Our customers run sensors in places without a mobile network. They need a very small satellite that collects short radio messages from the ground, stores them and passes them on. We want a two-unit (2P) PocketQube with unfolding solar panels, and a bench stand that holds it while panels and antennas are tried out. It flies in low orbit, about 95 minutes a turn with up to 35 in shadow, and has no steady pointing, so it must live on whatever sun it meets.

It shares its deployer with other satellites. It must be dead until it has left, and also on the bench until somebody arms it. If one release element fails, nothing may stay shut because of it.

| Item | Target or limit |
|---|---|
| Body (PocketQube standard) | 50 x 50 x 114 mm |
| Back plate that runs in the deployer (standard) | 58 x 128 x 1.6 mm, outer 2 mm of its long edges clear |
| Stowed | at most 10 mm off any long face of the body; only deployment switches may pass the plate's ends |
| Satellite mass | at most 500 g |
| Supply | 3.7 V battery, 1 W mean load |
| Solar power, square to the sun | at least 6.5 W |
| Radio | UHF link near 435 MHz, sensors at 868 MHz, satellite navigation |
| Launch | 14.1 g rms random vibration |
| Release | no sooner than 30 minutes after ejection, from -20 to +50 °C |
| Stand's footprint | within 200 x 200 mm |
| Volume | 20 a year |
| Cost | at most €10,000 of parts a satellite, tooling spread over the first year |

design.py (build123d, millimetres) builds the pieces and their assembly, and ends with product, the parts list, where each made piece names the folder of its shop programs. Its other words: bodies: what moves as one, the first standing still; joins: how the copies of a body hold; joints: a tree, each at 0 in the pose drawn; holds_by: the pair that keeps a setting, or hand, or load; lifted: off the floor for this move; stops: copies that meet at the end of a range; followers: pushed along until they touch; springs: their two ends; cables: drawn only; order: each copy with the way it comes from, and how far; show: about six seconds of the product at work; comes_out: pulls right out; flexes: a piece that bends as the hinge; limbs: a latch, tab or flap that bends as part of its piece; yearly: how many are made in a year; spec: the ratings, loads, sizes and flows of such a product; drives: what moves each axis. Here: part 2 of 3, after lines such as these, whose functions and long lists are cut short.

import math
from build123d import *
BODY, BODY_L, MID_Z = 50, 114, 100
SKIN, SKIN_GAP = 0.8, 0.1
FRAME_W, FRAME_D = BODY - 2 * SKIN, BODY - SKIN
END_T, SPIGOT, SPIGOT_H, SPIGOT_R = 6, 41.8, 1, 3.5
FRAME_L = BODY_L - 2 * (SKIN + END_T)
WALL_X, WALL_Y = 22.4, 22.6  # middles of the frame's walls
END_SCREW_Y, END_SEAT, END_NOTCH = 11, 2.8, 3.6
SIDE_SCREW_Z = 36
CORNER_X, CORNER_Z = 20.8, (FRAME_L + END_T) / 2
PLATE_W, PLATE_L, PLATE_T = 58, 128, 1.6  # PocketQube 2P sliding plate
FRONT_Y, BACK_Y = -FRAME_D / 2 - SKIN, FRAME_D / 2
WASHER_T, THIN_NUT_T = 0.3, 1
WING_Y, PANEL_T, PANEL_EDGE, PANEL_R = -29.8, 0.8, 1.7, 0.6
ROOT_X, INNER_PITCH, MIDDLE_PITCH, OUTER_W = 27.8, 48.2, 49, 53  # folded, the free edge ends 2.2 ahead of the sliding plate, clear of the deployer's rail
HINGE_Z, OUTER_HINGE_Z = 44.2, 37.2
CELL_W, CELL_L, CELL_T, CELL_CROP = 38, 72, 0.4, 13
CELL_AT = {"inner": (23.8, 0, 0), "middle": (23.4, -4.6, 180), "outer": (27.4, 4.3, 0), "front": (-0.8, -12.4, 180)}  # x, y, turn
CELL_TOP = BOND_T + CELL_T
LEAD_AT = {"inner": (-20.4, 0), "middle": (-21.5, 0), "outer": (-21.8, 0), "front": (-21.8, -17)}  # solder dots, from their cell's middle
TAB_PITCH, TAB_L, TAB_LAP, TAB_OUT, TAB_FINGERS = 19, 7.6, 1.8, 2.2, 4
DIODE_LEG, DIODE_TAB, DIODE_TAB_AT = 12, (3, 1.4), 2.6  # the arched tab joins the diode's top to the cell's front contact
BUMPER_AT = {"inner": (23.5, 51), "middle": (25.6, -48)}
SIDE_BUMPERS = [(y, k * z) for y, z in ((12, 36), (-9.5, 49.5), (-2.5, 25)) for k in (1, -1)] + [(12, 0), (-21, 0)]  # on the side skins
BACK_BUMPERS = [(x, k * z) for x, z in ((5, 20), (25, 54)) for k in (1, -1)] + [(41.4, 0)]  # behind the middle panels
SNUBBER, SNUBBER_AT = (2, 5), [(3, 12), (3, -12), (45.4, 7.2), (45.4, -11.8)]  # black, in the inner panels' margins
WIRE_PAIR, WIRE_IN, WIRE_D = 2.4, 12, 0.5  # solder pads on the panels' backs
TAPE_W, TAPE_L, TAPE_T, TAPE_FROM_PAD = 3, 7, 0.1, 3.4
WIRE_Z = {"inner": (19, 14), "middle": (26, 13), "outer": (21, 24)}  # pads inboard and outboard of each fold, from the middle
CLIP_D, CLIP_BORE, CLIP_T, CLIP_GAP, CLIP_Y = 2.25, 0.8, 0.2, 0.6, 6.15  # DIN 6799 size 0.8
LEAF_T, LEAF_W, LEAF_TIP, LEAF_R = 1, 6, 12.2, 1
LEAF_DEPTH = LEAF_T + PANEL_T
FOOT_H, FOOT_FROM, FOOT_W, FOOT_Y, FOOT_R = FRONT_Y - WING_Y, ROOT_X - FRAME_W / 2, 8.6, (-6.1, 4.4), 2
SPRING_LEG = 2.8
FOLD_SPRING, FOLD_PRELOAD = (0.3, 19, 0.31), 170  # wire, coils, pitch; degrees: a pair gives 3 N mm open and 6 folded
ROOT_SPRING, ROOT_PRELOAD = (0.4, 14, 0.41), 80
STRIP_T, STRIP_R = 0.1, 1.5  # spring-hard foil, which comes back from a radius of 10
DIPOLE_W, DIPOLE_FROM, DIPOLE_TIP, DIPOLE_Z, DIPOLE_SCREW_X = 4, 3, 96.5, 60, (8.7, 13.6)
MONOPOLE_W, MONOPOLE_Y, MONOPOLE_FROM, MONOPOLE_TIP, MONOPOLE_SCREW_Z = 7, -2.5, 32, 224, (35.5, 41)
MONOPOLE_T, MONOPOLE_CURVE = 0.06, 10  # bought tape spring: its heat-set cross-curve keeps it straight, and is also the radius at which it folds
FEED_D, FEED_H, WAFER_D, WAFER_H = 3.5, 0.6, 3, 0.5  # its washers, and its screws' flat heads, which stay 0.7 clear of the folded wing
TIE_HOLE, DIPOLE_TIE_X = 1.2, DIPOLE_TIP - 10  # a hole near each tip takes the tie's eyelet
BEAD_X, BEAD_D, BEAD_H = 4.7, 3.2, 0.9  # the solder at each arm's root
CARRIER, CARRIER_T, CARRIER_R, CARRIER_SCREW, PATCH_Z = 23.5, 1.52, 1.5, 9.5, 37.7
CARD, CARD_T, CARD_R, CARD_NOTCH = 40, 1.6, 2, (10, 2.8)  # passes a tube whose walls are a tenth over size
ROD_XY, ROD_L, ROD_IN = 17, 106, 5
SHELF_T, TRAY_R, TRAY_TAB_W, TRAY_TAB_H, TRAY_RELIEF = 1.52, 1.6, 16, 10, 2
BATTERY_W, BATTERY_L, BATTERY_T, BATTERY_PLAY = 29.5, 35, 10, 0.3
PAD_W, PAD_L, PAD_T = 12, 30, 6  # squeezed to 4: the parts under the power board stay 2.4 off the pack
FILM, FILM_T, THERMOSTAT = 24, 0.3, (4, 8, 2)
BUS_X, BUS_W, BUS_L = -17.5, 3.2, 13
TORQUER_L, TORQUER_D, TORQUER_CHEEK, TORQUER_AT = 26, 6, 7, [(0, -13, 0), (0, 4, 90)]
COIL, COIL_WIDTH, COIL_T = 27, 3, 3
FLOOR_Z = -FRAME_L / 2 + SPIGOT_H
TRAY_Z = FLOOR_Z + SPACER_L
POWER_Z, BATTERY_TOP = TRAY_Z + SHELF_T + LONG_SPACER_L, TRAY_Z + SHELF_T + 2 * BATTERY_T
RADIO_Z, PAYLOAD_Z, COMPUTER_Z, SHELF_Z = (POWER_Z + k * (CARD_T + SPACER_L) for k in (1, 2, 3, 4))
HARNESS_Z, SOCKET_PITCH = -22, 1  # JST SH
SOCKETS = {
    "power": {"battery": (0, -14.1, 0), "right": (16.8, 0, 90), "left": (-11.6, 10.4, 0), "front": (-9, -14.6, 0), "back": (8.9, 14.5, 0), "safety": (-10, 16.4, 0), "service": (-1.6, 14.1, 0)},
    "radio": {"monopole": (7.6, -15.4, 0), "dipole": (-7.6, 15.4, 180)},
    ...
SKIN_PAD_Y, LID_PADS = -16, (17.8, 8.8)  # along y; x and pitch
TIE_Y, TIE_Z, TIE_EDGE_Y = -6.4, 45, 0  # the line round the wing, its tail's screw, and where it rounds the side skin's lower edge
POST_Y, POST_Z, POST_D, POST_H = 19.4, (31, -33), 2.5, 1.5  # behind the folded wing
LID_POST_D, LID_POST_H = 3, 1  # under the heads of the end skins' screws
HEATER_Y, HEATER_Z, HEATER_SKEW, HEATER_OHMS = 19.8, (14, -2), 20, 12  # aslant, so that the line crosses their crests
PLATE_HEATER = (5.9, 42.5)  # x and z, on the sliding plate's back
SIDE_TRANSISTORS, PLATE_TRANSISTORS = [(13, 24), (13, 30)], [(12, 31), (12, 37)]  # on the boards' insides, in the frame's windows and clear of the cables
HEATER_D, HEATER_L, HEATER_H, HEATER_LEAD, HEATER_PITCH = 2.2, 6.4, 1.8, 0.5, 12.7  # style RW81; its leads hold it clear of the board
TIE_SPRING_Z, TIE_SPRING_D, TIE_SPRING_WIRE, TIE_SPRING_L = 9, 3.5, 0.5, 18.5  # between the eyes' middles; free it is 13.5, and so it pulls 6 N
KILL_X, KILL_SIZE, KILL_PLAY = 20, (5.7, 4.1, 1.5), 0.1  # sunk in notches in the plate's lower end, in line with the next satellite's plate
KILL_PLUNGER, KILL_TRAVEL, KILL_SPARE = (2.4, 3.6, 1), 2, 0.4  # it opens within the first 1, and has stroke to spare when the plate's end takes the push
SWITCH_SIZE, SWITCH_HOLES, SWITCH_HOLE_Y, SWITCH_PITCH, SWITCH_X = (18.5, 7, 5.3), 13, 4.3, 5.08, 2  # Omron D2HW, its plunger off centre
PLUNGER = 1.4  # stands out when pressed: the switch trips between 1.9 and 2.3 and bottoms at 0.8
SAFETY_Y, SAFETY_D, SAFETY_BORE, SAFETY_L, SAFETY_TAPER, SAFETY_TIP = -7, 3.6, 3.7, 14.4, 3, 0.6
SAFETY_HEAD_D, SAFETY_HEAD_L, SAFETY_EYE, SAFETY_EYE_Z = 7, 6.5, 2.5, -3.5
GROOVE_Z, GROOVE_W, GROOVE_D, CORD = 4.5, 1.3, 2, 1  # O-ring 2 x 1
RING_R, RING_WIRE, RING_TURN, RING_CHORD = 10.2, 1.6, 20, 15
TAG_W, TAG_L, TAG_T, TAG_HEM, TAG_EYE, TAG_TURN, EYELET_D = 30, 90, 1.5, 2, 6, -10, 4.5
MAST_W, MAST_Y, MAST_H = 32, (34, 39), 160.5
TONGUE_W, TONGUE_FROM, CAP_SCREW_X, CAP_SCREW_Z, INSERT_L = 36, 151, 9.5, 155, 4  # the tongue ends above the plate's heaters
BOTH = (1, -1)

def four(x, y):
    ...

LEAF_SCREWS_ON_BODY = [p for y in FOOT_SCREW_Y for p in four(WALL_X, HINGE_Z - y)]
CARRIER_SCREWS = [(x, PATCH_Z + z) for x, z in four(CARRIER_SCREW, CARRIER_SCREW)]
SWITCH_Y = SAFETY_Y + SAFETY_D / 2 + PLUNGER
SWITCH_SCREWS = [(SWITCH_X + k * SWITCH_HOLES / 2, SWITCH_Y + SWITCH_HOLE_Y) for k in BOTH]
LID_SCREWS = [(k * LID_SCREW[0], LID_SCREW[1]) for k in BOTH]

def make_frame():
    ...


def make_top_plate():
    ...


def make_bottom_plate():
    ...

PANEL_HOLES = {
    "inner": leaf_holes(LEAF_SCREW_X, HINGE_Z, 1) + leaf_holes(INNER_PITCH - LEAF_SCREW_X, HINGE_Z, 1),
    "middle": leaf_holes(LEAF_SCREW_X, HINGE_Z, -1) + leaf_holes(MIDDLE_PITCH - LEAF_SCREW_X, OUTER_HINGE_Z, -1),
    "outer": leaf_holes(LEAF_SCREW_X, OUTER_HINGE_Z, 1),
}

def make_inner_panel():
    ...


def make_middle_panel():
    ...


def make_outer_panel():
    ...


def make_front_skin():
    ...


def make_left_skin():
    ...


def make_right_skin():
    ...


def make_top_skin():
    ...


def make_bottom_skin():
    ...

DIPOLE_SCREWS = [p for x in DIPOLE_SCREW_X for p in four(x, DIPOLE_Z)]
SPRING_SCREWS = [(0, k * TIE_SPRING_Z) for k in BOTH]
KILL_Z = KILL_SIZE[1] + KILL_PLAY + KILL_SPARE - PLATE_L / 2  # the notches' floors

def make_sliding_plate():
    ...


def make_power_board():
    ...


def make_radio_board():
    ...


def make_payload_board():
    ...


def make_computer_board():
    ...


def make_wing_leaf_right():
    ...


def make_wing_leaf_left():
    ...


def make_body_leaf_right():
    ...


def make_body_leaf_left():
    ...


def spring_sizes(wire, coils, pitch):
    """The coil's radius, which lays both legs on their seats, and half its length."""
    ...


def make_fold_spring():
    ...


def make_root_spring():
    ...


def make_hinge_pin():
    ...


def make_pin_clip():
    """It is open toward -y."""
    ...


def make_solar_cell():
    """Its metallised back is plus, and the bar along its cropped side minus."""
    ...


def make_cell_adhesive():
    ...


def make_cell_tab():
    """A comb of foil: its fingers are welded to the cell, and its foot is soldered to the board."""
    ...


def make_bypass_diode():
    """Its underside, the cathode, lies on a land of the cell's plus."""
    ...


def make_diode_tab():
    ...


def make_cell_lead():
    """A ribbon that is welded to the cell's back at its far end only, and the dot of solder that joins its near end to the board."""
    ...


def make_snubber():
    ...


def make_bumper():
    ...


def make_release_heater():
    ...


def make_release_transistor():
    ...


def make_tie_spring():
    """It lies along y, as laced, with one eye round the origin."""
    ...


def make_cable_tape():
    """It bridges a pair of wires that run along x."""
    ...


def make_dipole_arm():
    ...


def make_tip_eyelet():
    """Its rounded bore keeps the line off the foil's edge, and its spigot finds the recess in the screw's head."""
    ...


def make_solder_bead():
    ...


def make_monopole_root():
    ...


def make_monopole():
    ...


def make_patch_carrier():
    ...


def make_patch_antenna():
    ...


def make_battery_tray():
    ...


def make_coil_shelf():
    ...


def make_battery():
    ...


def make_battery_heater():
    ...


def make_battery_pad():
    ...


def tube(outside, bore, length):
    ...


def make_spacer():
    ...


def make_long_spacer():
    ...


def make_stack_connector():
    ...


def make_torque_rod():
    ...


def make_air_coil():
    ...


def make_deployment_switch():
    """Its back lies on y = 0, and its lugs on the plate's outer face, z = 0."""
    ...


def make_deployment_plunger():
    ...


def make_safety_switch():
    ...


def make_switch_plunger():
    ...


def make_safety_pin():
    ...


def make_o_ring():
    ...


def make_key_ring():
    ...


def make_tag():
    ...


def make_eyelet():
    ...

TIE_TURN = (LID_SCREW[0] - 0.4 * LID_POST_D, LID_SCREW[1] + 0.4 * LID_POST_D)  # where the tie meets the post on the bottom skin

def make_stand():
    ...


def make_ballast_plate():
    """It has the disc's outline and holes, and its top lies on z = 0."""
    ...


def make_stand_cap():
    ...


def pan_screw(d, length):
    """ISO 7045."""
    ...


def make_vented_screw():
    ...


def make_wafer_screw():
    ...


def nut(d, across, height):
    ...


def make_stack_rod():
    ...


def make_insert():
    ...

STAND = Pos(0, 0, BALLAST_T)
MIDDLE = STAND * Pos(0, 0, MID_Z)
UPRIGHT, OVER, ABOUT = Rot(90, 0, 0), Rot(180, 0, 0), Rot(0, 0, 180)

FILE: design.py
FRONT = MIDDLE * Pos(0, -FRAME_D / 2, 0) * UPRIGHT
BACK = MIDDLE * Pos(0, BACK_Y + PLATE_T, 0) * UPRIGHT
SIDES = [MIDDLE * Rot(0, 0, k * 90) * Pos(0, -FRAME_W / 2, 0) * UPRIGHT for k in BOTH]  # right, left
ENDS = [MIDDLE * Pos(0, 0, -FRAME_L / 2), MIDDLE * Pos(0, 0, FRAME_L / 2) * Rot(0, 180, 0)]  # bottom, top
WINGS = [MIDDLE * Rot(0, turn, 0) * Pos(0, WING_Y, 0) * UPRIGHT for turn in (0, 180)]  # right, left; z = 0 is the cell face
FOLD_X = {"inner": ROOT_X, "middle": ROOT_X + INNER_PITCH, "outer": ROOT_X + INNER_PITCH + MIDDLE_PITCH}
LINKS = [(w, kind) for w in (0, 1) for kind in FOLD_X]
FACES = {(w, kind): WINGS[w] * Pos(FOLD_X[kind], 0, 0) for w, kind in LINKS}
CELL_FACES = [(FACES[link], link[1]) for link in LINKS] + [(FRONT * Pos(0, 0, SKIN), "front")]
CELLS = [face * Pos(*CELL_AT[kind][:2]) * Rot(0, 0, CELL_AT[kind][2]) for face, kind in CELL_FACES]
DIODE_CORNER = Pos(CELL_W / 2, -CELL_L / 2)
DIODE_BRIDGE = DIODE_CORNER * Pos(-DIODE_TAB_AT, (CELL_CROP + DIODE_LEG) / 2 - DIODE_TAB_AT, CELL_TOP) * Rot(0, 0, -45)
# a hinge lies at the inboard edge of each link, one at each end: place along the pin, height of the axis, turn
HINGE_AT = {"inner": (HINGE_Z, 0, OVER), "middle": (HINGE_Z, LEAF_T, Rot()), "outer": (OUTER_HINGE_Z, -LEAF_DEPTH, OVER)}
HINGES = {(link, end): FACES[link] * Pos(0, end * HINGE_AT[link[1]][0], HINGE_AT[link[1]][1]) * HINGE_AT[link[1]][2] for link in LINKS for end in BOTH}
ROOTS = [h for h in HINGES if h[0][1] == "inner"]
FOLDS = [h for h in HINGES if h not in ROOTS]
WING_LEAVES = {end: [(h, turn) for h in HINGES if h[1] == end for turn in ((0,) if h in ROOTS else (0, 180))] for end in BOTH}
# each screw's head bears on its leaf, and its nut on the panel; the last value tells that the leaf lies behind
HINGE_SCREWS = [(link, x, y, link[1] == "outer" or link[1] == "middle" and x > LEAF_W) for link in LINKS for x, y in PANEL_HOLES[link[1]]]
HINGE_SEATS = [FACES[link] * (Pos(x, y, -LEAF_DEPTH) * OVER if behind else Pos(x, y, LEAF_T)) for link, x, y, behind in HINGE_SCREWS]
# the wires cross each fold in its lower half, and are taped down before both their pads
LOWER, TAPE_X = (-1, 1), WIRE_IN - TAPE_FROM_PAD
TAPES = [at for w, kind in LINKS for at in (
    SIDES[w] * Pos(BOTH[w] * (SKIN_PAD_Y - TAPE_FROM_PAD), -WIRE_Z[kind][0], SKIN) if kind == "inner" else FACES[w, kind] * Pos(-TAPE_X, LOWER[w] * WIRE_Z[kind][0], -PANEL_T) * OVER,
    FACES[w, kind] * Pos(TAPE_X, LOWER[w] * WIRE_Z[kind][1], -PANEL_T) * OVER)]
TIES = [side * Pos(k * WALL_Y, TIE_Z, SKIN) for side, k in zip(SIDES, BOTH)]
RODS = four(ROD_XY, ROD_XY)
CARD_LEVELS = [POWER_Z, RADIO_Z, PAYLOAD_Z, COMPUTER_Z]
LIDS = [ENDS[0] * Pos(0, 0, -END_T - SKIN), MIDDLE * Pos(0, 0, BODY_L / 2 - SKIN)]  # bottom, top
SIDE_HEATERS = [[Pos(k * HEATER_Y, z) * Rot(0, 0, -k * HEATER_SKEW) for z in HEATER_Z] for k in BOTH]
HEATERS = [side * Pos(0, 0, SKIN) * at for side, pair_ in zip(SIDES, SIDE_HEATERS) for at in pair_] + [BACK * Pos(*at) * OVER for at in four(*PLATE_HEATER)]
TRANSISTORS = [side * Pos(k * y, z) * OVER for side, k in zip(SIDES, BOTH) for y, z in SIDE_TRANSISTORS] + [BACK * Pos(k * x, k * z, PLATE_T) for k in BOTH for x, z in PLATE_TRANSISTORS]
# posts: two on each side skin for the wing's tie, and two on the plate's back for the tie springs
TIE_POSTS = [side * Pos(k * POST_Y, z, SKIN) for side, k in zip(SIDES, BOTH) for z in POST_Z]
SPRING_POSTS = [BACK * Pos(*at) * OVER * Rot(0, 0, turn) for at, turn in zip(SPRING_SCREWS, (180, 0))]
POST_TOP = POST_H + WASHER_T
KILLS = [BACK * Pos(k * KILL_X, KILL_Z, 0) for k in BOTH]
KILL_TIP = Pos(0, -KILL_SIZE[1] - KILL_PLAY - KILL_TRAVEL, PLATE_T / 2)
# the monopole's hollow side bears on two washers, which feed it and give its fold room round the body's edge
MONOPOLE_SEAT = MONOPOLE_CURVE - math.sqrt(MONOPOLE_CURVE**2 - FEED_D**2 / 4) + FEED_H
MONOPOLE = SIDES[0] * Pos(MONOPOLE_Y, 0, SKIN + MONOPOLE_SEAT) * Rot(0, 0, 90)
DIPOLES = [BACK * Pos(0, j * DIPOLE_Z, PLATE_T) * Rot(0, 0, turn) for j in BOTH for turn in (0, 180)]
PATCH_AT = FRONT * Pos(0, PATCH_Z, SKIN)
SAFETY = MIDDLE * Pos(0, SAFETY_Y, -BODY_L / 2) * Rot(0, 0, RING_TURN)
PLUNGER_AT = ENDS[0] * Pos(0, SWITCH_Y - PLUNGER, SPIGOT_H + SWITCH_SIZE[2] / 2) * UPRIGHT
RING = SAFETY * Pos(0, 0, SAFETY_EYE_Z + 0.15 - RING_R)
TAG_AT = (RING * Pos(-RING_CHORD / 2, 0, -math.sqrt(RING_R**2 - RING_CHORD**2 / 4))).position
TAG_SLOPE = math.degrees(math.asin((TAG_AT.Z - TAG_T / 2) / (TAG_L - TAG_EYE)))
TAG = Pos(TAG_AT) * Rot(0, 0, TAG_TURN) * Rot(TAG_SLOPE, 0, 0)
# seats of the M2 screws that have a washer: front and back corners, then the posts on the bottom and top skins
CORNERS = [FRONT * Pos(x, z, SKIN) for x, z in four(CORNER_X, CORNER_Z)] + [BACK * Pos(x, z, 0) * OVER for x, z in four(CORNER_X, CORNER_Z)]
LID_POSTS = [end * Pos(x, y, -END_T - SKIN) * OVER for end in ENDS for x, y in LID_SCREWS]
CAP_SCREWS = [STAND * Pos(k * CAP_SCREW_X, MAST_Y[0], CAP_SCREW_Z) * Rot(-90, 0, 0) for k in BOTH]

if __name__ == "__main__":
    inner_panel, middle_panel, outer_panel = make_inner_panel(), make_middle_panel(), make_outer_panel()
    leaf_right, leaf_left, foot_right, foot_left = make_wing_leaf_right(), make_wing_leaf_left(), make_body_leaf_right(), make_body_leaf_left()
    fold_spring, root_spring, hinge_pin, clip = make_fold_spring(), make_root_spring(), make_hinge_pin(), make_pin_clip()
    cell, tab, diode, lead, bumper = make_solar_cell(), make_cell_tab(), make_bypass_diode(), make_cell_lead(), make_bumper()
    arm, spacer, long_spacer, connector, rod = make_dipole_arm(), make_spacer(), make_long_spacer(), make_stack_connector(), make_stack_rod()
    torque_rod, kill_switch, kill_plunger, insert = make_torque_rod(), make_deployment_switch(), make_deployment_plunger(), make_insert()
    adhesive, diode_tab, transistor = make_cell_adhesive(), make_diode_tab(), make_release_transistor()
    m16 = {length: pan_screw(1.6, length) for length in (3, 4, 6, 10)}
    m2 = {length: pan_screw(2, length) for length in (4, 6)}
    m3, thin_nut, m2_nut, washer, m3_washer = pan_screw(3, 10), nut(1.6, 3.2, THIN_NUT_T), nut(2, 4, 1.6), tube(5, 2.2, WASHER_T), tube(7, 3.2, 0.5)
    tie_washer, tape, heater, snubber, tie_spring = tube(3.5, 1.7, WASHER_T), make_cable_tape(), make_release_heater(), make_snubber(), make_tie_spring()
    post, lid_post, feed_washer = tube(POST_D, 1.7, POST_H), tube(LID_POST_D, 2.1, LID_POST_H), tube(FEED_D, 1.7, FEED_H)
    tip_eyelet, bead, vented_screw, wafer_screw = make_tip_eyelet(), make_solder_bead(), make_vented_screw(), make_wafer_screw()
    assembly = Compound(children=[
        STAND * make_stand(),  # Stand-1
        STAND * make_ballast_plate(),  # Ballast plate-1
        STAND * make_stand_cap(),  # Stand cap-1
        *[at * insert for at in CAP_SCREWS],  # Cap insert
        *[at * Pos(0, 0, MAST_Y[1] - MAST_Y[0]) * m3_washer for at in CAP_SCREWS],  # Cap washer
        *[at * Pos(0, 0, MAST_Y[1] - MAST_Y[0] + 0.5) * m3 for at in CAP_SCREWS],  # Cap screw
        MIDDLE * make_frame(),  # Frame-1
        ENDS[0] * make_bottom_plate(),  # Bottom plate-1
        ENDS[1] * make_top_plate(),  # Top plate-1
        *[end * Pos(x, y, -END_SEAT) * OVER * m16[6] for end in ENDS for x, y in four(WALL_X, END_SCREW_Y)],  # End screw with thread lock
        ENDS[0] * Pos(SWITCH_X, SWITCH_Y, SPIGOT_H) * make_safety_switch(),  # Safety switch-1
        PLUNGER_AT * make_switch_plunger(),  # Switch plunger-1
        *[ENDS[0] * Pos(x, y, SPIGOT_H + SWITCH_SIZE[2]) * m3 for x, y in SWITCH_SCREWS],  # Switch screw with thread lock
        *[MIDDLE * Pos(x, y, FLOOR_Z - ROD_IN + ROD_L) * rod for x, y in RODS],  # Stack rod with thread lock
        *[MIDDLE * Pos(x, y, FLOOR_Z) * spacer for x, y in RODS],  # Tray spacer
        *[MIDDLE * Pos(x, y, z + CARD_T) * spacer for z in CARD_LEVELS for x, y in RODS],  # Spacer
        *[MIDDLE * Pos(x, y, TRAY_Z + SHELF_T) * long_spacer for x, y in RODS],  # Long spacer
        MIDDLE * Pos(0, 0, TRAY_Z) * make_battery_tray(),  # Battery tray-1
        MIDDLE * Pos(0, 0, TRAY_Z) * make_battery_heater(),  # Battery heater-1
        MIDDLE * Pos(0, 0, TRAY_Z + SHELF_T) * make_battery(),  # Battery-1
        MIDDLE * Pos(0, 0, (POWER_Z + BATTERY_TOP - PAD_T) / 2) * make_battery_pad(),  # Battery pad-1
        MIDDLE * Pos(0, 0, POWER_Z) * make_power_board(),  # Power board-1
        MIDDLE * Pos(0, 0, RADIO_Z) * make_radio_board(),  # Radio board-1
        MIDDLE * Pos(0, 0, PAYLOAD_Z) * make_payload_board(),  # Payload board-1
        MIDDLE * Pos(0, 0, COMPUTER_Z) * make_computer_board(),  # Computer board-1
        *[MIDDLE * Pos(BUS_X, 0, z + CARD_T) * connector for z in CARD_LEVELS[:3]],  # Stack connector
        MIDDLE * Pos(0, 0, SHELF_Z) * make_coil_shelf(),  # Coil shelf-1
        MIDDLE * Pos(0, 0, SHELF_Z) * make_air_coil(),  # Air coil-1
        *[MIDDLE * Pos(x, y, SHELF_Z + SHELF_T) * Rot(0, 0, turn) * torque_rod for x, y, turn in TORQUER_AT],  # Torque rod
        *[MIDDLE * Pos(x, y, SHELF_Z + SHELF_T) * m2_nut for x, y in RODS],  # Stack nut with thread lock
        BACK * make_sliding_plate(),  # Sliding plate-1
        *[at * kill_switch for at in KILLS],  # Deployment switch
        *[at * KILL_TIP * kill_plunger for at in KILLS],  # Deployment plunger
        *[at * arm for at in DIPOLES],  # Dipole arm
        *[at * Pos(DIPOLE_TIE_X, 0, STRIP_T) * tip_eyelet for at in DIPOLES],  # Tip eyelet
        *[at * Pos(BEAD_X, 0, STRIP_T) * bead for at in DIPOLES],  # Solder bead
        *[at * Pos(DIPOLE_SCREW_X[0], 0, STRIP_T) * m2[4] for at in DIPOLES],  # Dipole screw with thread lock
        *[at * Pos(DIPOLE_SCREW_X[1], 0, STRIP_T) * vented_screw for at in DIPOLES],  # Vented screw with thread lock
        *[BACK * Pos(x, z, 0) * OVER * Rot(0, 0, 90) * m2_nut for x, z in DIPOLE_SCREWS],  # Dipole nut
        FRONT * make_front_skin(),  # Front skin-1
        SIDES[0] * make_right_skin(),  # Right skin-1
        SIDES[1] * make_left_skin(),  # Left skin-1
        LIDS[0] * make_bottom_skin(),  # Bottom skin-1
        LIDS[1] * make_top_skin(),  # Top skin-1
        *[at * washer for at in CORNERS + LID_POSTS],  # Skin washer
        *[at * Pos(0, 0, WASHER_T) * lid_post for at in LID_POSTS],  # Lid post
        *[at * Pos(0, 0, WASHER_T) * m2[6] for at in CORNERS],  # Skin screw with thread lock
        *[at * Pos(0, 0, WASHER_T + LID_POST_H) * m2[6] for at in LID_POSTS],  # Skin screw with thread lock
        *[side * Pos(y, z, SKIN) * m16[4] for side in SIDES for y, z in four(WALL_Y, SIDE_SCREW_Z)],  # Side screw with thread lock
        *[at * tie_washer for at in TIES],  # Tie washer
        *[at * Pos(0, 0, WASHER_T) * m16[4] for at in TIES],  # Tie screw with thread lock
        *[at * post for at in TIE_POSTS + SPRING_POSTS],  # Tie post
        *[at * Pos(0, 0, POST_H) * tie_washer for at in TIE_POSTS + SPRING_POSTS],  # Tie washer
        *[at * Pos(0, 0, POST_TOP + TIE_SPRING_WIRE / 2) * tie_spring for at in SPRING_POSTS],  # Tie spring
        *[at * Pos(0, 0, POST_TOP + TIE_SPRING_WIRE) * tie_washer for at in SPRING_POSTS],  # Tie washer
        *[at * Pos(0, 0, POST_TOP) * m16[6] for at in TIE_POSTS],  # Post screw with thread lock
        *[at * Pos(0, 0, POST_TOP + TIE_SPRING_WIRE + WASHER_T) * m16[6] for at in SPRING_POSTS],  # Post screw with thread lock
        *[at * heater for at in HEATERS],  # Release heater
        *[at * transistor for at in TRANSISTORS],  # Release transistor
        MONOPOLE * make_monopole_root(),  # Monopole root-1
        MONOPOLE * make_monopole(),  # Monopole-1
        *[MONOPOLE * Pos(z, 0, -MONOPOLE_SEAT) * feed_washer for z in MONOPOLE_SCREW_Z],  # Monopole washer
        *[MONOPOLE * Pos(z, 0, MONOPOLE_T) * wafer_screw for z in MONOPOLE_SCREW_Z],  # Monopole screw with thread lock
        PATCH_AT * make_patch_carrier(),  # Patch carrier-1
        PATCH_AT * Pos(0, 0, CARRIER_T) * make_patch_antenna(),  # Patch antenna-1
        *[FRONT * Pos(x, z, SKIN + CARRIER_T) * m16[6] for x, z in CARRIER_SCREWS],  # Patch screw with thread lock
        *[FACES[w, "inner"] * Pos(0, 0, -PANEL_T) * inner_panel for w in (0, 1)],  # Inner panel
        *[FACES[w, "middle"] * Pos(0, 0, -PANEL_T) * middle_panel for w in (0, 1)],  # Middle panel
        *[FACES[w, "outer"] * Pos(0, 0, -PANEL_T) * outer_panel for w in (0, 1)],  # Outer panel
        *[at * adhesive for at in CELLS],  # Cell adhesive
        *[at * cell for at in CELLS],  # Solar cell
        *[at * Pos(CELL_W / 2, k * TAB_PITCH) * tab for at in CELLS for k in (-1, 0, 1)],  # Cell tab
        *[at * DIODE_CORNER * diode for at in CELLS],  # Bypass diode
        *[at * DIODE_BRIDGE * diode_tab for at in CELLS],  # Diode tab
        *[at * Pos(*LEAD_AT[kind]) * lead for at, (_, kind) in zip(CELLS, CELL_FACES)],  # Cell lead
        *[FACES[w, kind] * Pos(*BUMPER_AT[kind]) * bumper for w in (0, 1) for kind in ("inner", "middle")],  # Bumper
        *[side * Pos(k * y, z, SKIN) * bumper for side, k in zip(SIDES, BOTH) for y, z in SIDE_BUMPERS],  # Bumper
        *[FACES[w, "middle"] * Pos(x, z, -PANEL_T) * OVER * bumper for w in (0, 1) for x, z in BACK_BUMPERS],  # Bumper
        *[FACES[w, "inner"] * Pos(*at) * snubber for w in (0, 1) for at in SNUBBER_AT],  # Snubber
        *[at * tape for at in TAPES],  # Cable tape
        *[HINGES[h] * Rot(0, 0, turn) * leaf_right for h, turn in WING_LEAVES[-1]],  # Wing leaf right
        *[HINGES[h] * Rot(0, 0, turn) * leaf_left for h, turn in WING_LEAVES[1]],  # Wing leaf left
        *[HINGES[h] * ABOUT * foot_right for h in ROOTS if h[1] < 0],  # Body leaf right
        *[HINGES[h] * ABOUT * foot_left for h in ROOTS if h[1] > 0],  # Body leaf left
        *[HINGES[h] * root_spring for h in ROOTS],  # Root spring
        *[HINGES[h] * fold_spring for h in FOLDS],  # Fold spring
        *[at * UPRIGHT * hinge_pin for at in HINGES.values()],  # Hinge pin
        *[at * Rot(0, 0, turn) * UPRIGHT * Pos(0, 0, CLIP_Y) * clip for at in HINGES.values() for turn in (0, 180)],  # Pin clip
        *[at * m16[3] for at in HINGE_SEATS],  # Hinge screw with thread lock
        *[at * Pos(0, 0, -LEAF_DEPTH) * OVER * thin_nut for at in HINGE_SEATS],  # Thin nut
        *[MONOPOLE * Pos(z, 0, -MONOPOLE_SEAT - SKIN) * OVER * thin_nut for z in MONOPOLE_SCREW_Z],  # Thin nut
        *[at * Pos(0, 0, -PLATE_T) * OVER * thin_nut for at in SPRING_POSTS],  # Thin nut
        *[FRONT * Pos(x, z, SKIN + FOOT_H + LEAF_T) * m16[10] for x, z in LEAF_SCREWS_ON_BODY],  # Root screw with thread lock
        SAFETY * make_safety_pin(),  # Safety pin-1
        SAFETY * Pos(0, 0, GROOVE_Z) * make_o_ring(),  # O-ring-1
        RING * UPRIGHT * make_key_ring(),  # Key ring-1
        TAG * make_tag(),  # Tag-1
        TAG * make_eyelet(),  # Eyelet-1
    ])


# ================================================================ product
def copies(name, first, count=1):
    return [f"{name}-{k}" for k in range(first, first + count)]


def point(place, x=0, y=0, z=0):
    return [round(v, 3) for v in (place * Pos(x, y, z)).position]


def way(place, x, y, z):
    return [round(v, 4) for v in (place * Pos(x, y, z)).position - place.position]


def put(names, source, travel, **more):
    return {"put": [names] if isinstance(names, str) else names, "from": list(source), "travel": travel, **more}


UP, DOWN, AHEAD, BEHIND = (0, 0, 1), (0, 0, -1), (0, -1, 0), (0, 1, 0)
HAND = {-1: "right", 1: "left"}


def link_name(link):
    return f"{('right', 'left')[link[0]]} {link[1]} panel"


def joint_name(link):
    return f"{('right', 'left')[link[0]]} {'root' if link[1] == 'inner' else link[1]} hinge"


def panel_name(link):
    return f"{link[1].capitalize()} panel-{link[0] + 1}"


def inboard(link):
    return None if link[1] == "inner" else LINKS[LINKS.index(link) - 1]


TAPED = dict(zip(copies("Cable tape", 1, len(TAPES)), [on for link in LINKS for on in (inboard(link), link)]))


def leaf_name(h, turn):
    if h in ROOTS and turn:
        return f"Body leaf {HAND[h[1]]}-{h[0][0] + 1}"
    return f"Wing leaf {HAND[h[1]]}-{WING_LEAVES[h[1]].index((h, turn)) + 1}"


def spring_name(h):
    return f"Root spring-{ROOTS.index(h) + 1}" if h in ROOTS else f"Fold spring-{FOLDS.index(h) + 1}"


def pin_name(h):
    return f"Hinge pin-{list(HINGES).index(h) + 1}"


def clips_of(h):
    return copies("Pin clip", 2 * list(HINGES).index(h) + 1, 2)


def on_cell_face(n):
    """What is bonded and soldered to the nth cell's board."""
    return [f"Cell adhesive-{n}", f"Solar cell-{n}", f"Cell lead-{n}", f"Bypass diode-{n}", f"Diode tab-{n}", *copies("Cell tab", 3 * n - 2, 3)]


def bumper_of(link):
    """What stands on a panel's cell face."""
    snubbers = copies("Snubber", 1 + len(SNUBBER_AT) * link[0], len(SNUBBER_AT)) * (link[1] == "inner")
    return [] if link[1] == "outer" else [f"Bumper-{2 * link[0] + 1 + (link[1] == 'middle')}", *snubbers]


def back_bumpers(link):
    return copies("Bumper", 5 + 2 * len(SIDE_BUMPERS) + len(BACK_BUMPERS) * link[0], len(BACK_BUMPERS)) if link[1] == "middle" else []


def side_fittings(w):
    return copies("Bumper", 5 + len(SIDE_BUMPERS) * w, len(SIDE_BUMPERS)), copies("Release heater", 1 + 2 * w, 2)


def fasteners(name, link):
    return [f"{name}-{k + 1}" for k, screw in enumerate(HINGE_SCREWS) if screw[0] == link]


def body_of(link):
    own = [h for h in HINGES if h[0] == link]
    return ([panel_name(link), *on_cell_face(LINKS.index(link) + 1), *bumper_of(link), *back_bumpers(link), *fasteners("Hinge screw with thread lock", link), *fasteners("Thin nut", link)]
            + [name for name, on in TAPED.items() if on == link] + [leaf_name(h, 0) for h in own] + [leaf_name(h, 180) for h in FOLDS if inboard(h[0]) == link]
            + [name for h in FOLDS if inboard(h[0]) == link for name in (pin_name(h), spring_name(h), *clips_of(h))])


def cell_group(n):
    _, cell_, lead_, *_ = on_cell_face(n)
    return {"group": f"cell {n}", "steps": [{"put": [cell_]}, put(lead_, BEHIND, 5)]}


def cell_steps(n, board_name, bumpers=()):
    film, _, _, diode_, *tabs = on_cell_face(n)
    return [{"put": [board_name]}, put(film, AHEAD, 5), put(f"@cell {n}", AHEAD, 5), put([diode_, *bumpers], AHEAD, 5), put(tabs, AHEAD, 5)]


def cell_joins(n, board_name):
    film, cell_, lead_, diode_, bridge, *tabs = on_cell_face(n)
    return [[film, board_name, "glue"], [cell_, film, "glue"], [bridge, diode_, "solder"],
            *[[name, board_name, "solder"] for name in (lead_, diode_, *tabs)], *[[name, cell_, "solder"] for name in (lead_, bridge, *tabs)]]


def hinge_group(h):
    at = HINGES[h]
    return {"group": pin_name(h).lower(), "steps": [{"put": [leaf_name(h, 0)]}, put(spring_name(h), way(at, -1, 0, 0), 10), put(leaf_name(h, 180), way(at, -1, 0, 0), 10)]}


def pin_steps(hinges):
    """Both hinges of a fold sit on one gauge rod of 1.27 while their screws are tightened, which sets them in line within 0.2 degrees; the pins then push it out.
    Meanwhile the knuckles of each hinge are pushed together on a feeler of 0.1, which sets the fold's end play."""
    return [step for h in hinges for step in (put(pin_name(h), way(FACES[h[0]], 0, h[1], 0), 30), put(clips_of(h), way(HINGES[h], 0, 0, 1), 4))]


def wing_steps(w):
    inner, middle, outer = links = LINKS[3 * w:3 * w + 3]
    hinges = lambda link: [f"@{pin_name((link, end)).lower()}" for end in BOTH]
    steps = [{"group": link_name(link), "steps": cell_steps(LINKS.index(link) + 1, panel_name(link), bumper_of(link)) + [put(name, BEHIND, 5) for name in back_bumpers(link)]}
             for link in links]
    steps += [hinge_group(h) for h in HINGES if h[0] in links]
    joined = [{"put": [f"@{link_name(inner)}"]}, *[put(name, AHEAD, 10) for name in hinges(inner) + hinges(middle)], put(f"@{link_name(middle)}", BEHIND, 10),
              *[put(name, BEHIND, 10) for name in hinges(outer)], put(f"@{link_name(outer)}", AHEAD, 10)]
    for behind, heads, nuts in ((False, AHEAD, BEHIND), (True, BEHIND, AHEAD)):
        numbers = [k + 1 for k, screw in enumerate(HINGE_SCREWS) if screw[0] in links and screw[3] == behind]
        joined += [put([f"Thin nut-{n}" for n in numbers], nuts, 5), put([f"Hinge screw with thread lock-{n}" for n in numbers], heads, 8)]
    return steps + [{"group": f"wing {w + 1}", "steps": joined + pin_steps([h for h in FOLDS if h[0] in links])}]

def lid_steps(name, first, source):
    return [put(name, source, 10), put(copies("Skin washer", 8 + first, 2), source, 5), put(copies("Lid post", first, 2), source, 5),
            put(copies("Skin screw with thread lock", 8 + first, 2), source, 10)]


def side_steps(name, w):
    source = (BOTH[w], 0, 0)
    return [put(name, source, 15), put(copies("Tie post", 1 + 2 * w, 2), source, 5), put([f"Tie washer-{w + 1}", *copies("Tie washer", 3 + 2 * w, 2)], source, 5),
            put([*copies("Side screw with thread lock", 1 + 4 * w, 4), f"Tie screw with thread lock-{w + 1}", *copies("Post screw with thread lock", 1 + 2 * w, 2)], source, 8)]


SPARE_NUT = len(HINGE_SCREWS) + 1
SIDE_SKINS = ["Right skin-1", "Left skin-1"]
PLATE_HEATERS = copies("Release heater", 5, 4)
CARDS = ["Power board-1", "Radio board-1", "Payload board-1", "Computer board-1"]
ORDER = [
    {"group": "tray", "steps": [{"put": ["Battery tray-1"]}, put("Battery heater-1", DOWN, 5)]},
    {"group": "coils", "steps": [{"put": ["Coil shelf-1"]}, put("Air coil-1", DOWN, 10), put(copies("Torque rod", 1, 2), UP, 10)]},
    *[{"group": f"card {k + 1}", "steps": [{"put": [CARDS[k]]}, put(f"Stack connector-{k + 1}", UP, 10)]} for k in range(3)],
    {"group": "back", "steps": [
        {"put": ["Sliding plate-1"]}, *[put([f"Deployment switch-{n}", f"Deployment plunger-{n}"], BEHIND, 5) for n in (1, 2)], put(copies("Dipole arm", 1, 4), AHEAD, 5),
        put(copies("Dipole nut", 1, 8), BEHIND, 5), put(copies("Dipole screw with thread lock", 1, 4) + copies("Vented screw with thread lock", 1, 4), AHEAD, 8),
        put(copies("Tip eyelet", 1, 4) + copies("Solder bead", 1, 4) + copies("Release transistor", 5, 4), AHEAD, 3), put(PLATE_HEATERS + copies("Tie post", 5, 2), BEHIND, 5), put(copies("Tie washer", 7, 2), BEHIND, 5),
        put(copies("Tie spring", 1, 2), BEHIND, 5), put(copies("Tie washer", 9, 2), BEHIND, 5), put(copies("Thin nut", SPARE_NUT + 2, 2), AHEAD, 5),
        put(copies("Post screw with thread lock", 5, 2), BEHIND, 8)]},
    {"group": "right side", "steps": [
        {"put": ["Right skin-1"]}, put(sum(side_fittings(0), copies("Monopole washer", 1, 2)), (1, 0, 0), 5), put(["Monopole root-1", "Monopole-1"], (1, 0, 0), 5),
        put(copies("Thin nut", SPARE_NUT, 2) + copies("Release transistor", 1, 2), (-1, 0, 0), 5), put(copies("Monopole screw with thread lock", 1, 2), (1, 0, 0), 8)]},
    {"group": "left side", "steps": [{"put": ["Left skin-1"]}, put(sum(side_fittings(1), []), (-1, 0, 0), 5), put(copies("Release transistor", 3, 2), (1, 0, 0), 5)]},
    *[cell_group(n + 1) for n in range(len(CELLS))],
    # the patch is bonded and soldered to the skin on the bench; the leads of each skin and of the plate are plugged in while it is held 30 off the frame
    {"group": "front", "steps": [*cell_steps(7, "Front skin-1"), put("Patch carrier-1", AHEAD, 10), put("Patch antenna-1", AHEAD, 10)]},
    *wing_steps(0), *wing_steps(1),
    {"group": "pin", "steps": [{"put": ["Safety pin-1"]}, put("O-ring-1", UP, 15), put(["Tag-1", "Eyelet-1"], AHEAD, 10), {"put": ["Key ring-1"], "in_place": "opened"}]},
    {"group": "satellite", "steps": [
        {"put": ["Bottom plate-1"]}, put(["Safety switch-1", "Switch plunger-1"], UP, 10), put(copies("Switch screw with thread lock", 1, 2), UP, 15), put(copies("Stack rod with thread lock", 1, 4), UP, 10),
        put(copies("Tray spacer", 1, 4), UP, 110), put("@tray", UP, 100), put("Battery-1", UP, 100), put("Battery pad-1", UP, 80), put(copies("Long spacer", 1, 4), UP, 100),
        *[step for k in range(4) for step in (put(f"@card {k + 1}" if k < 3 else CARDS[k], UP, 80), put(copies("Spacer", 4 * k + 1, 4), UP, 80))],
        put("@coils", UP, 30), put(copies("Stack nut with thread lock", 1, 4), UP, 20),
        put("Frame-1", UP, 110), put(copies("End screw with thread lock", 1, 4), DOWN, 12), put("Top plate-1", UP, 10), put(copies("End screw with thread lock", 5, 4), UP, 12),
        *lid_steps("Bottom skin-1", 1, DOWN), put("@pin", DOWN, 20),  # before the switches are wired, so that nothing powers up
        *lid_steps("Top skin-1", 3, UP), *side_steps("@right side", 0), *side_steps("@left side", 1),
        put("@back", BEHIND, 15), put(copies("Skin washer", 5, 4), BEHIND, 5), put(copies("Skin screw with thread lock", 5, 4), BEHIND, 10),
        put("@front", AHEAD, 15), put(copies("Skin washer", 1, 4), AHEAD, 5), put(copies("Skin screw with thread lock", 1, 4), AHEAD, 10),
        put(copies("Patch screw with thread lock", 1, 4), AHEAD, 10),
        put("@wing 1", AHEAD, 20), put("@wing 2", AHEAD, 20), put(copies("Root screw with thread lock", 1, 8), AHEAD, 14), *pin_steps(ROOTS),
        put([name for name, on in TAPED.items() if on], BEHIND, 3), put("Cable tape-1", (1, 0, 0), 3), put("Cable tape-7", (-1, 0, 0), 3)]},
    {"group": "cap", "steps": [{"put": ["Stand cap-1"]}, put(copies("Cap insert", 1, 2), BEHIND, 8)]},
    {"put": ["Ballast plate-1"]}, put("Stand-1", UP, 20), put("@satellite", UP, 40), put("@cap", UP, 40), put(copies("Cap washer", 1, 2), BEHIND, 5), put(copies("Cap screw", 1, 2), BEHIND, 15),
]

ARMS = ["upper right dipole", "upper left dipole", "lower right dipole", "lower left dipole"]
DIPOLE_BEND = PLATE_W / 2 - 2.5  # inboard of the rails
LIMBS = [{"name": name, "of": f"Dipole arm-{k + 1}", "with": [f"Tip eyelet-{k + 1}"], "box": [[DIPOLE_BEND, -DIPOLE_W, -1], [DIPOLE_TIP + 1, DIPOLE_W, 1]],
          "at": point(at, DIPOLE_BEND, 0, STRIP_T / 2), "axis": way(at, 0, -1, 0), "range": [0, 90]} for k, (name, at) in enumerate(zip(ARMS, DIPOLES))]
FOLDED = {"inner": 90, "middle": 180, "outer": 180}


def fold(kind, angle):
    return {joint_name((w, kind)): angle for w in (0, 1)}


def hinge_joint(link):
    later = {joint_name(other): FOLDED[other[1]] for other in LINKS[::-1] if other[0] == link[0] and LINKS.index(other) > LINKS.index(link)}
    return {"name": joint_name(link), "type": "hinge", "on": link_name(inboard(link)) if inboard(link) else "body", "moves": link_name(link),
            "at": point(HINGES[link, 1]), "axis": way(HINGES[link, 1], 0, -1, 0), "range": [0, FOLDED[link[1]]], **({"after": later} if later else {})}


def spring_entry(h):
    radius, half = spring_sizes(*(ROOT_SPRING if h in ROOTS else FOLD_SPRING))
    return {"copy": spring_name(h), "from": [link_name(inboard(h[0])) if inboard(h[0]) else "body", point(HINGES[h], -SPRING_LEG, half, -radius)],
            "to": [link_name(h[0]), point(HINGES[h], SPRING_LEG, -half, -radius)]}


def made(folder, material, finish, **more):
    return {"folder": folder, "material": material, "finish": finish, **more}


def bought(name, finish, material, grams, **more):
    return {"bought": name, "finish": finish, "material": material, "grams": grams, **more}


def steel(name):
    return {"bought": name, "finish": "stainless steel", "material": "stainless steel 304"}


def thread(male, d, pitch, length):
    return [{"male": male, "d": d, "pitch": pitch, "from": [0, 0, 0], "to": [0, 0, length]}]


BLACK, GREEN, GREY = "#26272b plastic", "#1f6b3a plastic", "#7d8398 plastic"
WIRE, RIBBON, COAX, LINE, FINE_LINE = WIRE_D, 0.8, 1.13, 0.3, 0.15  # diameters; the ribbon's is its thickness
PLUG_H, PLUG_L, COAX_H, SOLDERED = 3, 3, 1.6, 0.3  # where a cable leaves an upright socket, a lying one, a coaxial one and a pad
GAP = (CARD / 2 + FRAME_W / 2) / 2 + 0.4  # the way up behind the skins
NOTCH = CARD / 2 - CARD_NOTCH[1] + 1.8  # the way up through the boards' notches
LOOP_OUT, LOOP_IN, LOOP_Z, PAST_CARD = 23.2, 18.2, TRAY_Z + SHELF_T + 1.5, 21.8  # a ribbon's hairpin, between its skin and the battery


def laid(body, place, corners, radius):
    """Points along straights between the corners, with a bend of this radius at each."""
    corners = [Vector(*corner) for corner in corners]
    ways = [(b - a).normalized() for a, b in zip(corners, corners[1:])]
    stations = [(corners[0], ways[0])]
    for corner, before, after in zip(corners[1:], ways, ways[1:]):
        reach = radius * math.tan(math.radians(before.get_angle(after)) / 2)
        stations += [(corner - before * reach, before), (corner + after * reach, after)]
    stations.append((corners[-1], ways[-1]))
    stations = [s for s, last in zip(stations, [None] + stations) if not last or (s[0] - last[0]).length > 0.05]
    return [[body, point(place, *at), way(place, *toward)] for at, toward in stations]


def inside(d, *corners, finish="#e8e4da plastic"):
    return {"d": d, "finish": finish, "through": laid("body", MIDDLE, corners, 3.1 * d)}


def pair(d, corners, apart=(0.5, 0, 0)):
    """Plus and minus, side by side."""
    return [inside(d, *[tuple(v + k * a for v, a in zip(corner, apart)) for corner in corners], finish=colour) for k, colour in zip(BOTH, ("red plastic", "black plastic"))]


def socket(card, name, height=PLUG_H):
    level = {"power": POWER_Z, "radio": RADIO_Z, "payload": PAYLOAD_Z, "computer": COMPUTER_Z}[card]
    return (*SOCKETS[card][name][:2], level + CARD_T + height)


def onto(end, *corners, over=4):
    """Comes up from the last corner, crosses over, and goes down into a socket."""
    return [*corners, (*corners[-1][:2], end[2] + over), (*end[:2], end[2] + over), end]


def from_skin(skin, name, x, y):
    """It leaves its socket downward and comes back up, which lets the skin stand 40 off the frame. x, y: the side on which the skin lies."""
    end = socket("power", name)
    corners = [(LOOP_OUT, SOCKETS[skin]["harness"][1] - PLUG_L), (LOOP_OUT, LOOP_Z), (LOOP_IN, LOOP_Z), (LOOP_IN, POWER_Z - 8), (PAST_CARD, POWER_Z - 2)]
    return inside(RIBBON, *onto(end, *[(x * out or end[0], y * out or end[1], z) for out, z in corners]))


def fold_wire(link, side):
    """One pole across one fold, at the lower end. It runs aslant, so that it twists more than it bends."""
    end, face, back = LOWER[link[0]], FACES[link], -PANEL_T - SOLDERED
    a, b = (end * (z + side * WIRE_PAIR / 2) for z in WIRE_Z[link[1]])
    lead = {"inner": 3, "middle": 2.4, "outer": 3.2}[link[1]]
    slant = math.copysign(1.6, b - a) if link[1] == "middle" else 0
    if link[1] == "inner":
        x = BODY / 2 - ROOT_X + SOLDERED
        first = laid("body", face, [(x, a, WING_Y - SKIN_PAD_Y), (x, a, -lead - 1)], 0)
    else:
        first = laid(link_name(inboard(link)), face, [(-WIRE_IN, a, back), *[(-lead - 1.6, a, back)] * bool(slant), (-lead, a + slant, back)], 4 * WIRE)
    second = laid(link_name(link), face, [(lead, b - slant, back), *[(lead + 1.6, b, back)] * bool(slant), (WIRE_IN, b, back)], 4 * WIRE)
    return {"d": WIRE, "finish": "black rubber", "through": first + second}


BATTERY_LEAD_Z, SWITCH_Z, COIL_Z, ROD_Z = POWER_Z - 9, FLOOR_Z + SWITCH_SIZE[2] / 2, SHELF_Z - COIL_T / 2, SHELF_Z + SHELF_T + TORQUER_CHEEK / 2
LID_PLUG_Z, UNDER_SHELF = BODY_L / 2 - SKIN - PLUG_H, SHELF_Z - 5
TERMINAL_Y, SERVICE, LID = SWITCH_Y + SWITCH_SIZE[1] + 3.5, SOCKETS["bottom skin"]["harness"][:2], SOCKETS["top skin"]["harness"][:2]
UHF, LOW, PAY, GNSS = socket("radio", "monopole", COAX_H), socket("radio", "dipole", COAX_H), socket("payload", "dipole", COAX_H), socket("payload", "patch", COAX_H)
FEED_Y, FEED_Z, PATCH_FEED = BACK_Y - COAX_H, SOCKETS["sliding plate"]["upper"][1], (SOCKETS["front skin"]["coax"][0], COAX_H - FRAME_D / 2, PATCH_Z)
UHF_FEED_Z = SOCKETS["right skin"]["coax"][1]


def battery_lead(x):
    return onto((x, *socket("power", "battery")[1:]), (x, -BATTERY_L / 2, BATTERY_LEAD_Z), (x, -CARD / 2, BATTERY_LEAD_Z))


def switch_wire(k):
    """From the safety switch's common or its normally closed terminal, to an outer way of its three-way plug."""
    x, end = SWITCH_X + k * SWITCH_PITCH, Vector(socket("power", "safety")) + (k * SOCKET_PITCH, 0, 0)
    return inside(WIRE, *onto(tuple(end), (x, TERMINAL_Y, SWITCH_Z), (x, TERMINAL_Y + 2, SWITCH_Z), (end.X, 13, SWITCH_Z), (end.X, CARD / 2 + 1, TRAY_Z - 2)))


def down_to(name, *corners):
    """Comes down a notch past the shelf to a socket of the computer."""
    end = socket("computer", name)
    return [*corners, (*corners[-1][:2], UNDER_SHELF), (*end[:2], UNDER_SHELF), end]


def wing_tie(side, k):
    """The line as it is laced with the wing open, from its tail's screw to the post on the bottom skin."""
    low, high, crest, round_ = SKIN + LINE, SKIN + POST_H - LINE, SKIN + HEATER_H + (HEATER_D + LINE) / 2 + 0.03, (POST_D + LINE) / 2 + 0.05
    (upper, lower), edge = POST_Z, -BODY_L / 2 - 1.5 * LINE
    corners = [(WALL_Y - 1.5, TIE_Z - 1.2, low), (POST_Y - round_, upper + 1, high), (POST_Y - round_, upper - 1, high),
               *[(HEATER_Y, z + j * HEATER_L / 4, crest) for z in HEATER_Z for j in BOTH], (POST_Y + round_, lower - 0.7, high),
               (TIE_EDGE_Y, edge, SKIN + 1.5 * LINE), (TIE_TURN[1], edge - LINE, TIE_TURN[0] - FRAME_W / 2)]
    return {"d": LINE, "finish": "black fabric", "through": laid("body", side, [(k * y, z, h) for y, z, h in corners], 3.5 * LINE)}


def dipole_tie(j):
    """From the head of one outer screw to that of the other, through the tie spring's eye."""
    eye, level = TIE_SPRING_Z + TIE_SPRING_L + TIE_SPRING_D / 2 - TIE_SPRING_WIRE / 2, POST_TOP + TIE_SPRING_WIRE / 2
    crest, (x, z) = HEATER_H + (HEATER_D + FINE_LINE) / 2 + 0.03, PLATE_HEATER
    leg = [(DIPOLE_SCREW_X[1], DIPOLE_Z, -PLATE_T - 1.6), (DIPOLE_SCREW_X[1], DIPOLE_Z, 2.6), (x + 0.6, z + 1.4, crest), (x - 0.6, z - 1.4, crest)]
    corners = [*leg, (0.3, eye - 0.45, level + 0.55), (-0.3, eye - 0.45, level - 0.55), (-1, eye + 2, level - 0.55), *[(-x, z, h) for x, z, h in leg[::-1]]]
    return {"d": FINE_LINE, "finish": "black fabric", "through": laid("body", BACK, [(x, j * z, -h) for x, z, h in corners], 3 * FINE_LINE)}


# Rails
#   arrays: right wing and left wing 2.4 V 1.35 A each, centre cell 2.4 V 0.45 A, 7.6 W in all; each has its own peak-power tracker on the power board
#   PACK: battery 3.7 V 2 Ah on two contacts a pole, fused at 3 A; the bottom skin's service port charges it with 0.2 A through a resettable fuse of 0.35 A
#   SOLAR: the trackers' outputs, 4.1 V, up to 1.6 A while all three switches are free, whatever the pack's temperature
#   VBAT: the bus, 3.4 to 4.1 V. The safety switch parts it from SOLAR and from PACK, which joins it through transistors back to back. The second of these
#         lets the pack charge only between 0 and 45 C, or when the computer overrides a failed thermistor; else it works as an ideal diode, so that
#         the arrays carry loads and heater, and the pack only what they lack
#   MAIN: VBAT behind two transistors in series, one for each deployment switch; it stays on the power board
#   VSYS: 3.7 V for the heaters, from MAIN through a resettable fuse of 1 A, the rating of one contact
#   +3V3: 3.3 V 0.6 A from the regulator on MAIN, through the stack connectors to the radio, payload and computer boards;
#         the watchdog turns it off and on when the computer falls silent, which resets the radios and clears a latch-up
#   GND: bonded to the structure by plated holes under the stack's spacers and under the screws of the skins and the plate; the anodising is masked on
#         threads and seats. The patch's carrier lies on such holes, and the tray bleeds through its dissipative spacers
# Loads and inputs
#   release heaters, 0.6 A a pair, one pair at a time: each resistor has its own high-side transistor on its board, worked by the computer through a pin
#         of its own in the stack connectors and a way of its own in the ribbon. The computer reads the bus's current, and on a full pack pulses them down to 0.85 W a resistor
#   two torque rods and the air coil, 30 mA each: three bridges on the computer board, a pair of wires each
#   battery heater, 0.1 A: its own thermostat, on VSYS through the battery's plug
#   safety switch (its normally closed side), by two wires, and both deployment switches, by the sliding plate's ribbon: each works its own stage
#   battery thermistor: the power board's charge window and the computer; top skin thermistor: the computer, whose board has the gyroscope and compass
#   monopole and lower dipole: radio board; upper dipole and GNSS patch: payload board; a coaxial cable each, and a matching balun at each dipole
# On the power board each lead has its own number of ways, so none fits another's socket: centre cell 2, safety switch 3, bottom skin 5, battery 6,
#   sliding plate 10. Only the wings share theirs, 8, and they share one pin-out too
CABLES = [
    *[fold_wire(link, side) for link in LINKS for side in BOTH],
    from_skin("right skin", "right", 1, 0), from_skin("left skin", "left", -1, 0), from_skin("front skin", "front", 0, -1), from_skin("sliding plate", "back", 0, 1),
    *pair(RIBBON, battery_lead(-0.5), (-1, 0, 0)), inside(WIRE, *battery_lead(-0.5)),
    *pair(WIRE, onto(battery_lead(2)[-1], (2, -FILM / 2, TRAY_Z - FILM_T), (2, -FILM / 2 - 2, TRAY_Z - 1), (2, -NOTCH, TRAY_Z - 1), over=3)),
    *[switch_wire(k) for k in BOTH],
    inside(RIBBON, *onto(socket("power", "service"), (*SERVICE, -LID_PLUG_Z), (*SERVICE, SWITCH_Z), (0, NOTCH + 0.2, TRAY_Z - 2))),
    *pair(WIRE, down_to("coil x", (-3, TORQUER_AT[0][1] - TORQUER_D / 2, ROD_Z), (-3, -NOTCH, ROD_Z))),
    *pair(WIRE, down_to("coil y", (2.5, TORQUER_AT[1][1] + TORQUER_L / 2, ROD_Z), (2.5, NOTCH, ROD_Z))),
    *pair(WIRE, [(COIL / 2, 0, COIL_Z), (*socket("computer", "coil z")[:2], COIL_Z), socket("computer", "coil z")], (0, 0.5, 0)),
    inside(RIBBON, *down_to("top", (*LID, LID_PLUG_Z), (*LID, ROD_Z + 6), (-3.5, NOTCH, ROD_Z + 6))),
    # hairpins in the frame's windows let each skin and the plate be held 30 to 50 off the frame while they are plugged in
    inside(COAX, UHF, (12, -11, UHF[2]), *[(GAP, y, z) for y, z in ((-11, 8.5), (5, 8.5), (5, 16), (-13, 16), (-13, UHF_FEED_Z), (MONOPOLE_Y, UHF_FEED_Z))], finish="black rubber"),
    inside(COAX, LOW, (-2.5, NOTCH, LOW[2]), (-2.5, NOTCH, -6), *[(x, FEED_Y, z) for x, z in ((-3.5, -13), (-3.5, -19), (-15, -19), (-15, -27), (0, -27), (0, -FEED_Z))],
           finish="black rubber"),
    inside(COAX, PAY, *[(x, FEED_Y, z) for x, z in ((PAY[0], PAY[2]), (13, PAY[2]), (13, 24), (-9, 24), (-9, FEED_Z), (0, FEED_Z))], finish="black rubber"),
    inside(COAX, PATCH_FEED, *[(x, PATCH_FEED[1], z) for x, z in ((-5, PATCH_Z), (2, 41.8), (15, 41.8), (15, 34.4), (8, 34.4))], (1.5, -NOTCH, 33), (1.5, -NOTCH, GNSS[2]), GNSS,
           finish="black rubber"),
    *[wing_tie(side, k) for side, k in zip(SIDES, BOTH)], *[dipole_tie(j) for j in BOTH],
    *[{"d": LINE, "finish": "black fabric", "through": laid("body", at * Pos(k * 2 - k * LINE, 0, 0), [(0, 1.6, 0), (0, 2.4, 5.6), (0, -2.4, 5.6), (0, -1.6, 0)], 5 * LINE)}
      for at, k in zip(TIES, BOTH)],
]
product = {
    "name": "2P PocketQube satellite with deployable solar wings, on its bench stand",
    "yearly": 20,
    "pieces": {
        "Stand": made("stand", "PETG", GREY),
        "Stand cap": made("stand_cap", "PETG", GREY),
        "Ballast plate": bought("porcelain stoneware plate 10 thick, water-jet cut to the stand's outline and holes", "#5b5d61 plastic", "ceramic", 600),
        "Frame": made("frame", "aluminium 6061-T6", "aluminium"),
        "Bottom plate": made("bottom_plate", "aluminium 6061-T6", "aluminium",
                             threads=[{"male": False, "d": d, "pitch": pitch, "from": [x, y, SPIGOT_H], "to": [x, y, -END_T]}
                                      for d, pitch, places in ((2, 0.4, RODS), (3, 0.5, SWITCH_SCREWS)) for x, y in places]),
        "Top plate": made("top_plate", "aluminium 6061-T6", "aluminium"),
        "Battery tray": made("battery_tray", "aluminium 5052-H32", "aluminium"),
        "Coil shelf": made("coil_shelf", "aluminium 5052-H32", "aluminium"),
        "Battery pad": made("battery_pad", "foam", "grey foam"),
        "Patch carrier": made("patch_carrier", "aluminium 5052-H32", "aluminium"),
        "Wing leaf right": made("wing_leaf_right", "aluminium 7075-T6", "aluminium"),
        "Wing leaf left": made("wing_leaf_left", "aluminium 7075-T6", "aluminium"),
        "Body leaf right": made("body_leaf_right", "aluminium 7075-T6", "aluminium"),
        "Body leaf left": made("body_leaf_left", "aluminium 7075-T6", "aluminium"),
        "Root spring": made("root_spring", "stainless spring steel 301", "stainless steel"),
        "Fold spring": made("fold_spring", "stainless spring steel 301", "stainless steel"),
        "Dipole arm": made("dipole_arm", "phosphor bronze", "#c99a62 paint", flexible=True),
        "Snubber": made("snubber", "silicone", "black rubber"),  # 70 Shore A
        "Hinge pin": made("hinge_pin", "stainless steel 303", "stainless steel"),  # a clear PTFE dry film lubricates it in the knuckles and the spring
        "Cell adhesive": made("cell_adhesive", "silicone", "#9a9ca4 rubber"),  # sticky on both faces
        "Safety pin": made("safety_pin", "stainless steel 303", "stainless steel"),
        # the boards' finish is their solder mask
        **{name: made(name.lower().replace(" ", "_"), "FR4", BLACK) for name in (
            "Inner panel", "Middle panel", "Outer panel", "Front skin", "Right skin", "Left skin", "Top skin", "Bottom skin", "Sliding plate")},
        **{name[:-2]: made(name[:-2].lower().replace(" ", "_"), "FR4", GREEN) for name in CARDS},
        "Solar cell": bought("triple-junction solar cell with cover glass, 38 x 72, 2.4 V 0.45 A", "#08090f plastic", "glass", 3.2),
        "Cell tab": bought("silver interconnect 0.03, four fingers with a strain-relief loop", "silver", "silver", 0.01),
        "Bypass diode": bought("silicon corner bypass diode", "#e6dcb4 plastic", "silicon", 0.08),  # bare metallised silicon
        "Diode tab": bought("silver diode interconnect 0.03 with a strain-relief loop", "silver", "silver", 0.0013),
        "Cell lead": bought("silver rear-contact lead 0.03 with a strain-relief meander", "silver", "silver", 0.024),
        "Bumper": bought("silicone bumper 5 x 2, 70 Shore A", "#6a6c70 rubber", "silicone", 0.04),
        **{name: bought("lacquered antenna tape spring 7 x 0.06, heat-set to R10, cut to 192 and punched", "#a87c50 paint", "stainless spring steel 301", grams, flexible=True)
           for name, grams in (("Monopole root", 0.1), ("Monopole", 0.55))},
        "Patch antenna": bought("ceramic GNSS patch antenna 18 x 18 x 4 in polyimide, with flex feed", "#c47a35 plastic", "ceramic", 5),
        "Battery": bought("lithium-ion battery 3.7 V 2 Ah (7.4 Wh), two cells with protection and thermistor, in aluminised film", "#c98a2b plastic", "lithium-ion", 46),
        "Battery heater": bought("polyimide film heater 3.7 V 0.4 W with thermostat and thermal fuse", "#b8752a plastic", "polyimide", 0.6),
        "Release heater": bought(f"wirewound resistor RW81 {HEATER_OHMS} ohm 1 W with nickel leads, good to 275 C", "#3b3028 plastic", "ceramic", 0.2),
        "Release transistor": bought("P-channel transistor SOT-23, 20 V 2 A, logic level", BLACK, "silicon", 0.01),
        "Tie spring": bought("extension spring 0.5 x 3.5, 20 coils, 1 N/mm, 1 N initial tension, 13.5 free between its eyes' middles", "stainless steel", "stainless spring steel 301", 0.33),
        "Tie post": bought("stainless spacer 2.5 x 1.7 x 1.5", "stainless steel", "stainless steel 304", 0.03),
        "Lid post": bought("stainless spacer 3 x 2.1 x 1", "stainless steel", "stainless steel 304", 0.03),
        "Tip eyelet": bought("solder-in eyelet 1.2 with rounded bore", "brass", "brass C260", 0.006),
        "Solder bead": bought("solder preform SAC305 (Sn96.5Ag3Cu0.5)", "silver", "tin", 0.03),
        "Cable tape": bought("polyimide cable clamp tape 3 x 7", "#b8752a plastic", "polyimide", 0.01),
        "Stack connector": bought("board stacker 2 x 10, 1.27 pitch, 11 high, 1 A a pin", "black plastic", "PBT-GF30", 0.7),
        "Torque rod": bought("magnetorquer rod 6 x 26, 3.3 V 0.1 W", "copper", "copper", 5),
        "Air coil": bought("magnetorquer air coil 27 x 27 x 3, 3.3 V 0.1 W", "copper", "copper", 5),
        "Safety switch": bought("long-stroke microswitch Omron D2HW, 12 V 2 A", "black plastic", "PBT-GF30", 1),
        "Switch plunger": bought("long-stroke microswitch Omron D2HW, 12 V 2 A", "red plastic", "PBT-GF30", 0.01),
        "Deployment switch": bought("detector switch, mid-mount, stroke 2, normally closed, 5 V 10 mA", "black plastic", "PBT-GF30", 0.06),
        "Deployment plunger": bought("detector switch, mid-mount, stroke 2, normally closed, 5 V 10 mA", "white plastic", "PBT-GF30", 0.01),
        "Spacer": bought("aluminium spacer 4 x 2.2 x 11", "aluminium", "aluminium 6061-T6", 0.26),
        "Tray spacer": bought("PEEK spacer 4 x 2.2 x 11", "#b9a88a plastic", "PEEK", 0.13),
        "Long spacer": bought("static-dissipative PEEK spacer 4 x 2.2 x 24", "black plastic", "PEEK", 0.28),
        "Tag": bought("woven remove-before-flight tag 30 x 90 with eyelet", "black fabric", "fabric", 3),
        "Eyelet": bought("woven remove-before-flight tag 30 x 90 with eyelet", "blackened steel", "brass C260", 0.2),
        "Key ring": bought("split key ring 22", "stainless steel", "stainless spring steel 301", 1),
        "O-ring": {"bought": "ORING 2x1", "material": "rubber FKM", "finish": "black rubber"},
